**Hand-over after the visit: spare bearing for a forage harvester**

The customer sells spares for forage harvesters. They need a spherical roller bearing for a shaft that bends under load and sits in two housings that are never quite in line. Volume is 60,000 a year.

**Fits into**
- Shaft 55 k5, housing 100 H7, width 25 mm, with tolerances to ISO 492.
- Shoulders are 64 mm across on the shaft and 91 mm in the housing. Their fillets go up to 1.5 mm.
- The housing is sealed. Its grease port opens opposite the middle of the bearing's width, and the outer ring may be fitted at any angle.

**Has to do**
- Carry 15 kN radial with 3 kN axial, either way, at 1,000 r/min, for a basic rating life of 2,000 h.
- Survive blockages of 120 kN radial or 40 kN axial, each alone, within the static limit of ISO 76.
- Run with the shaft up to 1 degree out of line, in any direction.
- Have C3 radial clearance, 0.065 to 0.090 mm, because the shaft fit is tight and the bearing runs warm.
- Keep every moving part inside the ring faces while the shaft runs true, thrust included.

**Handling**
- It is sold loose in a box and fitted in farm workshops. It must stay in one piece when picked up.
- Mechanics swing the inner part out to clean and inspect it. Nothing may drop out, and it must swing shut again by hand.

**Our side**
We are a rolling-bearing works. One limit to remember: our press takes a shaped side punch on one axis only.

# The design

**Blockage sets the size, bending sets the shape**

Between a 55 mm shaft and a 100 mm housing I have 22.5 mm of height for two rings and a roller. The brief's static loads are 120 kN radial and 40 kN axial, each alone. The 1 degree of misalignment calls for an outer raceway that is one sphere, centred on the axis at mid-width. Shaft, inner ring and rollers can then tilt together about that centre.

**Two rows, leaning 8 degrees**

A single row of long barrels would fill the width, but its line of contact lies in the middle plane. It would resist thrust only after the rings had shifted. Two rows leaning opposite ways each stop thrust in one direction, and together they trap the inner ring.

The width leaves little choice of angle. At 7 degrees the rollers of the two rows would cross the middle plane and collide. At 10 degrees their outer ends would reach 12.3 mm of the 12.5 mm half-width, with no room for a cage. At 8 degrees they end at 10.8 mm, and the rows stay about 1 mm apart.

**Eighteen rollers of 12 mm**

Each row has 18 barrels, 12 mm across and 8.8 mm long, 8 mm of which carries load between the corners. The narrowest cage bar between them is about 2 mm at its inner face before coining, twice the sheet thickness, which is the least I want to punch. A nineteenth roller would cut it to 1.3 mm. With 13 mm rollers only 16 would fit. Diameter times count would fall from 216 to 208, and the rings would get thinner.

- Static radial rating, ISO 76: 44 × (1 − 0.148) × 36 × 8 × 12 × cos 8° = 128 kN.
- Static axial rating: 128 / (0.44 × cot 8°) = 41 kN.
- Most heavily loaded roller at 120 kN: 5 × 120 / (36 × cos 8°) = 17 kN.

As a plain line contact on the inner raceway, that roller load gives about 3,850 MPa. That calls for hardened bearing steel, so rings and rollers are 100Cr6 at about 60 HRC.

The barrels have a profile radius of 45 mm against 46.6 mm in the raceways. From 3 mm off the middle they fall away on a 20 mm radius. That drops the flank about 0.015 mm further by the time the corner starts, which keeps the load off the ends.

**An inner ring without ribs**

Ribs or a loose guide ring between the rows could steer the rollers. The rows are only 1 mm apart at their closest, so either would cost roller length and therefore rating. I leave them out and let the cage guide the rollers.

The two hollow raceways meet at a crest 0.4 mm wide. Thrust moves the loaded row towards this crest. Unloaded, the roller's flank ends about 0.6 mm short of the crest's edge, and a wider crest would eat into that. Towards each face the raceway runs out into a ground land, 67.6 mm across, which centres a cage.

**Grease through a thin outer ring**

The outer ring is 3.4 mm thick in the middle. A groove 4.2 mm wide and 0.8 mm deep carries grease round from the housing port at any fitted angle, and three 3 mm holes lead it between the rows. This leaves 2.6 mm under the groove.

**Cages that guide, space and retain**

Each row has its own cage, so the rows can travel at different speeds when thrust loads only one. A machined cage would need 18 pockets cut in each of 120,000 copies. I choose a pressing in 1 mm DC01 sheet.

Its bars arch outside the rollers' pitch circle. Each window has four coined pads, shaped to the barrel with a 0.1 mm gap, and the throat between them is 11.2 mm. A 12 mm roller can't leave outwards through that, and the inner ring stops it inwards. The lip runs on the inner ring's land with 0.15 mm of play a side. The face lies 1.2 mm inside the ring faces, so that the cage has room to float under thrust. That leaves the lip's bore only 0.25 mm of straight length before it would meet the roller ends, and its wear is to be tested. Eighteen slots in the face let grease out.

**How the pieces are made**

- **Rings:** hot-forged, turned, hardened and ground. Cut from solid bar, the outer ring would keep only 15% of the metal. Its groove and holes are cut while it is soft. Both inner raceways are ground in one holding.
- **Rollers:** 2,160,000 a year, cold headed from wire, hardened, ground and sorted by diameter. The sorting sets the bearing's clearance.
- **Cages:** blanked, drawn, pierced, coined and phosphated. Our press takes a shaped side punch on one axis only, so the cage is held tilted by 8 degrees and turned between strokes to bring one window at a time to that axis. The sheet stays soft, so pads can still be formed during assembly.

Nothing is bought in, and there are no fasteners.

**Getting 36 rollers behind a smaller mouth**

The rollers run on a 93.2 mm sphere, but the outer ring's mouth is 90.1 mm. The inner unit therefore goes in crosswise, with two opposite windows of each cage empty. The cage rims are 89.6 mm across and just pass.

1. Lay 16 rollers into each cage from inside, held by grease.
2. Push the cages onto the inner ring from both faces, with the empty windows nearly in line.
3. Pass this unit crosswise into the outer ring.
4. Swing the outer ring clear of each empty window, drop its roller in from outside and stake the pads. A blade through the cage slot backs the bar.
5. Swing shut, check the clearance, oil and pack.

A 0.6 mm chamfer at each mouth gathers rollers that hang out. Its outer edge stands 0.58 mm beyond the sphere, and I estimate that a hanging roller stands out 0.43 mm.

**Check against the brief**

- **Shaft, housing and width:** met, at 55, 100 and 25 mm, ground to ISO 492.
- **Shoulders and fillets:** met. The flat ring faces run from 59 to 66.4 mm and from 91 to 97 mm across, so both shoulders bear on them. The bore corners are 2 mm. The outer corners are 1.5 mm, exactly the largest fillet, so 1.5 must be their lower limit in turning.
- **Life:** met by calculation. ISO 281 gives 1.15 × 88 × (16 × cos 8°)^(7/9) × 18^(3/4) × 12^(29/27), about 110 kN. The equivalent load is 15 + 3.2 × 3 = 24.6 kN, which gives about 2,400 h at 1,000 r/min. This dynamic rating is modest for the envelope and must be sold as 110 kN.
- **Blockage:** met by ISO 76, at 128 kN radial and 41 kN axial. Near the roller ends I estimate slightly over 4,000 MPa at 120 kN, still to be tested. Before release the pressure along the barrel must be calculated, and the 20 mm relief changed if the peak is confirmed.
- **Misalignment of 1 degree:** met. The sphere has room for 1.8 degrees, but beyond about 1.2 degrees the relieved roller ends begin to cross the oil holes. I treat 1.5 degrees as an occasional limit.
- **Clearance:** 0.08 mm nominal, within 0.065 to 0.090 mm. The roller size groups that keep every bearing there are still to be worked out.
- **Grease supply:** the path is there; flow is to be tested.
- **Moving parts inside the faces:** met by calculation under the working load, open under a blockage. At 0.090 mm clearance, thrust shifts the inner ring 0.32 mm. Measured from that ring, the idle row's cage can then come out by half the shift, 0.16 mm, by 0.64 mm as its rollers float, and by 0.08 mm of play in the windows: 0.88 mm in all. I allow 0.17 mm more for spring under the working load. A cage face 0.45 mm inside would stand 0.6 mm proud; at 1.2 mm inside, 0.15 mm is left for tolerances. A 40 kN blockage springs the rings further, and the cage may then stand proud of the inner ring. It lies between the 64 and 91 mm shoulders and touches neither, but nothing else may be fitted close to it there. The buyer must say whether the need covers blockages; if so, a stop on the inner ring must limit the cage's float, because the face can move in only about 0.2 mm before it meets the roller ends.
- **Staying in one piece:** the pads overlap each roller by 0.4 mm a side. The strength of the staked pads and closing by hand are to be tested.
- **60,000 a year and the press limit:** the processes are chosen for both; output is to be proved in production. Piercing takes 2,160,000 strokes a year, and the press hours for that must be planned first.

design.py (build123d, millimetres) builds the pieces and their assembly, and ends with product, the parts list, where each made piece names the folder of its shop programs. Its other words: bodies: what moves as one, the first standing still; joints: a tree, each at 0 in the pose drawn; couples: gears, screws, belts and cables; order: each copy with the way it comes from, and how far; show: about six seconds of the product at work; stands: false if it is held, hung or bolted down; mounted: what a wall, door or bench holds; set: formed after fitting; part_of: the larger machine; yearly: how many are made in a year; spec: the ratings, loads, sizes and flows of such a product; turn: leaves its place by turning; aside: pushed off its place meanwhile.

FILE: design.py
"""Double-row spherical roller bearing 22211 C3, open, with two pressed steel window cages."""

from math import cos, radians, sin, sqrt

from build123d import *


# Heights count from the bearing's middle plane.

# Rings, to ISO 15 and ISO 492, for a 55 k5 shaft and a 100 H7 housing
BORE = 55
OUTSIDE = 100
WIDTH = 25
OUTER_CORNER = 1.5
BORE_CORNER = 2
MOUTH_CHAMFER = 0.6  # gathers the hanging rollers when the bearing is swung shut
LAND_CHAMFER = 0.6
SPHERE_R = 46.6  # outer raceway
GROOVE_WIDTH = 4.2  # lubricating groove
GROOVE_FLOOR = 3.2
GROOVE_DEPTH = 0.8
OIL_HOLE = 3
OIL_HOLES = 3
RACE_END_Z = 9.1  # where an inner raceway runs out into the land that centres the cage
CREST_WIDTH = 0.4  # narrow, so that the rollers stay on the inner raceways under full thrust

# Rollers
ROLLERS = 18  # in each row
FIRST_ROLLER = 5  # degrees from +x
ROW_OFFSET = 4  # degrees; the second row runs free of the first
ROLLER_D = 12
ROLLER_LENGTH = 8.8
BARREL_R = 45  # a little under the raceways' radius
RELIEF_Z = 3  # from here on the barrel falls away faster, which keeps the load off its ends
RELIEF_R = 20
ROLLER_CORNER = 0.4
RECESS_D = 5
RECESS_DEPTH = 0.25
CONTACT_ANGLE = 8
CLEARANCE = 0.08  # radial, ISO 5753-1 class C3, set by choosing the rollers' size group

# Cages
SHEET = 1
BEND_R = 0.5  # inside; the face's outer edge is a drawn bend too
FACE_Z = 11.3  # leaves the cage room to float inside the ring faces, thrust included
FACE_D = 81.4  # to the sharp corner between face and bars
LIP_GUIDE = 0.25  # straight length of the lip's bore
LIP_PLAY = 0.3  # on the land's diameter
KNEE_D = 86.6  # the bars arch outside the pitch circle
KNEE_Z = 7.5
KNEE_R = 5
ROOT_D = 87.6  # where the bars meet the rim
RIM_D = 89.6  # passes the outer ring's opening
RIM_Z = 0.3
SLOT_CIRCLE = 74.2
SLOT_WIDTH = 3.2
SLOT_ARC = 11  # degrees between the centres of its ends
# Each window is coined, with four pads shaped to the barrel: they guide the roller and keep it from dropping out
WINDOW_WIDTH = 12.1  # a roller passes freely until the pads are formed
WINDOW_LENGTH = 8.95  # its ends lie parallel to the roller's
WINDOW_CORNER = 0.6
THROAT = 11.2  # between the pads
PAD_LENGTH = 1.8
PAD_PITCH = 4.4  # along the roller
PAD_GAP = 0.1  # to the roller
DENT_R = 0.6  # in the bar, where a pad's metal comes from
DENT_OUT = 2.75  # from the roller's axis

HALF = WIDTH / 2
CENTRE = (0, 0, HALF)
PITCH = 360 / ROLLERS
LOADING = (0, ROLLERS // 2)  # these two windows of a cage get their pads after the last rollers are in
# Along the line of contact, from the centre of the sphere
ROLLER_R = SPHERE_R - CLEARANCE / 4 - ROLLER_D / 2
INNER_R = SPHERE_R - CLEARANCE / 2 - ROLLER_D


def on_contact_line(distance):
    """(r, z) at that distance from the centre of the sphere."""
    return distance * cos(radians(CONTACT_ANGLE)), distance * sin(radians(CONTACT_ANGLE))


def outer_race(z):
    """(r, z) on the sphere."""
    return sqrt(SPHERE_R**2 - z**2), z


def inner_race(z):
    """(r, z) on the upper inner raceway, a hollow arc of the sphere's radius."""
    r0, z0 = on_contact_line(INNER_R + SPHERE_R)
    return r0 - sqrt(SPHERE_R**2 - (z - z0) ** 2), z


LAND = 2 * inner_race(RACE_END_Z)[0]
LIP_BORE = LAND + LIP_PLAY
LIP_Z = FACE_Z - SHEET - BEND_R - LIP_GUIDE  # its lower edge, just clear of the rollers' ends


def barrel(z, extra=0):
    """(r, z) on a roller's flank, or so much outside it."""
    radius = BARREL_R if abs(z) <= RELIEF_Z else RELIEF_R
    z0 = RELIEF_Z * (1 - radius / BARREL_R)
    r0 = sqrt((BARREL_R - radius) ** 2 - z0**2) + ROLLER_D / 2 - BARREL_R
    return r0 + sqrt(radius**2 - (abs(z) - z0) ** 2) + extra, z


def seat(k):
    """Place of a row's k-th roller: x along the line of contact, z along the roller."""
    return Rot(Z=k * PITCH) * Rot(Y=-CONTACT_ANGLE) * Pos(ROLLER_R, 0, 0)


def corners(sketch, *points):
    return [sketch.vertices().sort_by_distance(point)[0] for point in points]


def cage_section(rim=RIM_D):
    """Lip, face, bars and rim, all of one thickness."""
    lip, edge = (LIP_BORE / 2, FACE_Z), (FACE_D / 2, FACE_Z)
    knee, root = (KNEE_D / 2, KNEE_Z), (ROOT_D / 2, RIM_Z + SHEET)
    with BuildSketch() as section:
        Polygon((lip[0], -HALF), (OUTSIDE, -HALF), (OUTSIDE, root[1]), root, knee, edge, lip, align=None)
        for points, radius in (((lip, edge), BEND_R + SHEET), ((knee,), KNEE_R), ((root,), BEND_R)):
            fillet(corners(section, *points), radius)
        offset(amount=-SHEET, mode=Mode.SUBTRACT)
        Rectangle(rim / 2, HALF, align=Align.MIN, mode=Mode.INTERSECT)
        Rectangle(SLOT_CIRCLE / 2, LIP_Z, align=Align.MIN, mode=Mode.SUBTRACT)
    return section.sketch


def slot_outline():
    """The slot over the gap between the first two rollers."""
    return SlotArc(CenterArc((0, 0), SLOT_CIRCLE / 2, (PITCH - SLOT_ARC) / 2, SLOT_ARC), SLOT_WIDTH)


def cage_cup():
    """The cage before its windows are punched."""
    with BuildPart() as cup:
        with BuildSketch(Plane.XZ):
            add(cage_section())
        revolve(axis=Axis.Z)
        with BuildSketch(Plane.XY.offset(FACE_Z)), PolarLocations(0, ROLLERS):
            add(slot_outline())
        extrude(amount=-SHEET, mode=Mode.SUBTRACT)
    return cup.part


def pocket():
    """What a window takes out of the cage, about its roller: the opening, the pads' faces and their dents."""
    with BuildPart() as room:
        with BuildSketch(Plane.YZ.offset(-SHEET)):
            RectangleRounded(WINDOW_WIDTH, WINDOW_LENGTH, WINDOW_CORNER)
            with GridLocations(THROAT + SHEET, PAD_PITCH, 2, 2):
                Rectangle(SHEET, PAD_LENGTH, mode=Mode.SUBTRACT)
        extrude(amount=ROLLER_D / 2)
        with BuildSketch(Plane.XZ):
            with BuildLine():
                low, middle, high = (barrel((PAD_PITCH + k * PAD_LENGTH) / 2, PAD_GAP) for k in (-1, 0, 1))
                ThreePointArc(low, middle, high)
                Polyline(high, (0, high[1]), (0, low[1]), low)
            make_face()
            mirror(about=Plane.XZ)
        revolve(axis=Axis.Z)
        with Locations(Plane.YZ.offset(DENT_OUT)), GridLocations(WINDOW_WIDTH + 2 * DENT_R, PAD_PITCH, 2, 2):
            Cylinder(DENT_R, PAD_LENGTH, rotation=(90, 0, 0))
    return room.part


def make_outer_ring():
    r = OUTSIDE / 2
    floor = r - GROOVE_DEPTH
    with BuildPart() as ring:
        with BuildSketch(Plane.XZ) as section:
            Rectangle(r, WIDTH, align=(Align.MIN, Align.CENTER))
            Circle(SPHERE_R, mode=Mode.SUBTRACT)
            fillet(corners(section, (r, HALF), (r, -HALF)), OUTER_CORNER)
            chamfer(corners(section, outer_race(HALF), outer_race(-HALF)), MOUTH_CHAMFER)
            Polygon((r, -GROOVE_WIDTH / 2), (r, GROOVE_WIDTH / 2), (floor, GROOVE_FLOOR / 2),
                    (floor, -GROOVE_FLOOR / 2), align=None, mode=Mode.SUBTRACT)
        revolve(axis=Axis.Z)
        with PolarLocations(r, OIL_HOLES), Locations(Rot(Y=90)):
            Hole(OIL_HOLE / 2, depth=r - ROLLER_R)
    return ring.part


def make_inner_ring():
    crest, race_end = inner_race(CREST_WIDTH / 2), inner_race(RACE_END_Z)
    with BuildPart() as ring:
        with BuildSketch(Plane.XZ) as section:
            with BuildLine():
                RadiusArc(crest, race_end, SPHERE_R)
                Polyline(race_end, (LAND / 2, HALF), (BORE / 2, HALF), (BORE / 2, 0), (crest[0], 0), crest)
            make_face()
            fillet(corners(section, (BORE / 2, HALF)), BORE_CORNER)
            chamfer(corners(section, (LAND / 2, HALF)), LAND_CHAMFER)
            mirror(about=Plane.XZ)
        revolve(axis=Axis.Z)
    return ring.part


def make_roller():
    end = ROLLER_LENGTH / 2
    with BuildPart() as roller:
        with BuildSketch(Plane.XZ) as section:
            with BuildLine():
                for low, high in ((-end, -RELIEF_Z), (-RELIEF_Z, RELIEF_Z), (RELIEF_Z, end)):
                    ThreePointArc(barrel(low), barrel((low + high) / 2), barrel(high))
                Polyline(barrel(end), (0, end), (0, -end), barrel(-end))
            make_face()
            fillet(corners(section, barrel(end), barrel(-end)), ROLLER_CORNER)
        revolve(axis=Axis.Z)
        with BuildSketch(Plane.XY.offset(end), Plane.YX.offset(end)):
            Circle(RECESS_D / 2)
        extrude(amount=-RECESS_DEPTH, taper=45, mode=Mode.SUBTRACT)
    return roller.part


def make_cage():
    with BuildPart() as cage:
        add(cage_cup())
        with Locations(*[seat(k) for k in range(ROLLERS)]):
            add(pocket(), mode=Mode.SUBTRACT)
    return cage.part


UPPER = Pos(CENTRE) * Rot(Z=FIRST_ROLLER)
LOWER = UPPER * Rot(Z=ROW_OFFSET) * Rot(X=180)  # the second cage and its rollers
SEATS = [(row, place * seat(k)) for row, place in (("upper", UPPER), ("lower", LOWER)) for k in range(ROLLERS)]

if __name__ == "__main__":
    roller, cage = make_roller(), make_cage()
    assembly = Compound(children=[
        Pos(CENTRE) * make_outer_ring(),  # Outer ring-1
        Pos(CENTRE) * make_inner_ring(),  # Inner ring-1
        UPPER * cage,  # Cage-1
        LOWER * cage,  # Cage-2
        *[place * roller for _, place in SEATS],  # Roller
    ])

CAGE_RATIO = INNER_R / (INNER_R + SPHERE_R)  # cage turns to one of the shaft
SPIN_RATIO = CAGE_RATIO * on_contact_line(SPHERE_R)[0] / (ROLLER_D / 2)  # roller turns in its window
NUMBERED = [(n, row, place) for n, (row, place) in enumerate(SEATS, 1)]
CROSSWISE = UPPER * Rot(Z=ROW_OFFSET / 2)  # x runs through the loading windows of both cages
LAST_IN = [(n, row, place) for n, row, place in NUMBERED if (n - 1) % ROLLERS in LOADING]


def rolling(joint, n, ratio):
    return {"follows": joint, "drive": "shaft.turn", "ratio": ratio,
            "between": [f"Roller-{n}", "Inner ring-1"], "friction": True, "planet": True}


def loaded_cage(name, copy):
    """The rollers are laid in from inside and stick in grease. The loading windows stay empty."""
    return {"group": name, "steps": [{"put": [copy]}, *[
        {"put": [f"Roller-{n}"], "from": -place.x_axis.direction, "travel": 15}
        for n, row, place in NUMBERED if row == name and (n - 1) % ROLLERS not in LOADING]]}


product = {
    "name": "Spherical roller bearing 22211 C3",
    "yearly": 60000,
    "part_of": "forage harvester",
    "stands": False,
    "mounted": ["Outer ring-1"],
    "pieces": {
        "Outer ring": {"folder": "outer_ring", "material": "bearing steel 100Cr6", "finish": "steel"},
        "Inner ring": {"folder": "inner_ring", "material": "bearing steel 100Cr6", "finish": "steel"},
        "Roller": {"folder": "roller", "material": "bearing steel 100Cr6", "finish": "polished steel"},
        "Cage": {"folder": "cage", "material": "steel DC01", "finish": "blackened steel", "set": True},
    },
    "bodies": {
        "outer ring": ["Outer ring-1"],
        "inner ring": ["Inner ring-1"],
        "upper cage": ["Cage-1"],
        "lower cage": ["Cage-2"],
        **{f"roller {n}": [f"Roller-{n}"] for n, _, _ in NUMBERED},
    },
    "joints": [
        # Under load it tilts 1.5 degrees; unmounted it swings right round
        {"name": "shaft", "type": "ball", "on": "outer ring", "moves": "inner ring", "at": CENTRE, "axis": [0, 0, 1],
         "range": {"tilt": [-180, 180], "lean": [-180, 180]}},
        *[{"name": cage, "type": "hinge", "on": "inner ring", "moves": cage, "at": CENTRE, "axis": [0, 0, 1]}
          for cage in ("upper cage", "lower cage")],
        # A roller has no axle: the raceways and its window guide it
        *[{"name": f"roller {n}", "type": "hinge", "on": f"{row} cage", "moves": f"roller {n}",
           "at": place.position, "axis": place.z_axis.direction} for n, row, place in NUMBERED],
    ],
    # Each roller rolls on both rings, pressed by the bearing's load, and pushes its cage along
    "couples": [
        rolling("upper cage", 1, CAGE_RATIO - 1),
        rolling("lower cage", ROLLERS + 1, CAGE_RATIO - 1),
        *[rolling(f"roller {n}", n, -SPIN_RATIO if row == "upper" else SPIN_RATIO) for n, row, _ in NUMBERED],
    ],
    "order": [
        loaded_cage("upper", "Cage-1"),
        loaded_cage("lower", "Cage-2"),
        {"put": ["Inner ring-1"]},
        {"put": ["@upper"], "from": [0, 0, 1], "travel": 20},
        {"put": ["@lower"], "from": [0, 0, -1], "travel": 20},
        # The outer ring goes on crosswise, over the empty windows
        {"put": ["Outer ring-1"], "turn": {"at": CENTRE, "axis": CROSSWISE.x_axis.direction, "angle": 90},
         "from": CROSSWISE.y_axis.direction, "travel": 70},
        # It is swung until its wall clears a loading window, whose roller drops in before the pads are staked.
        *[{"put": [f"Roller-{n}"], "from": place.x_axis.direction, "travel": 15,
           "aside": {"Outer ring-1": [0, 0, -WIDTH if row == "upper" else WIDTH]}} for n, row, place in LAST_IN],
    ],
    "spec": {
        "size": [OUTSIDE, OUTSIDE, WIDTH],
        "grams": 830,
        "loads": [{"on": "Inner ring-1", "newtons": 120000, "way": [1, 0, 0]},
                  {"on": "Inner ring-1", "newtons": 40000, "way": [0, 0, -1]}],
    },
    "show": [
        {"move": {"shaft.turn": 360}, "seconds": 2, "steady": True},
        {"move": {"shaft.turn": 540, "shaft.tilt": 60}, "seconds": 2},
        {"move": {"shaft.turn": 720, "shaft.tilt": 0}, "seconds": 2},
    ],
}
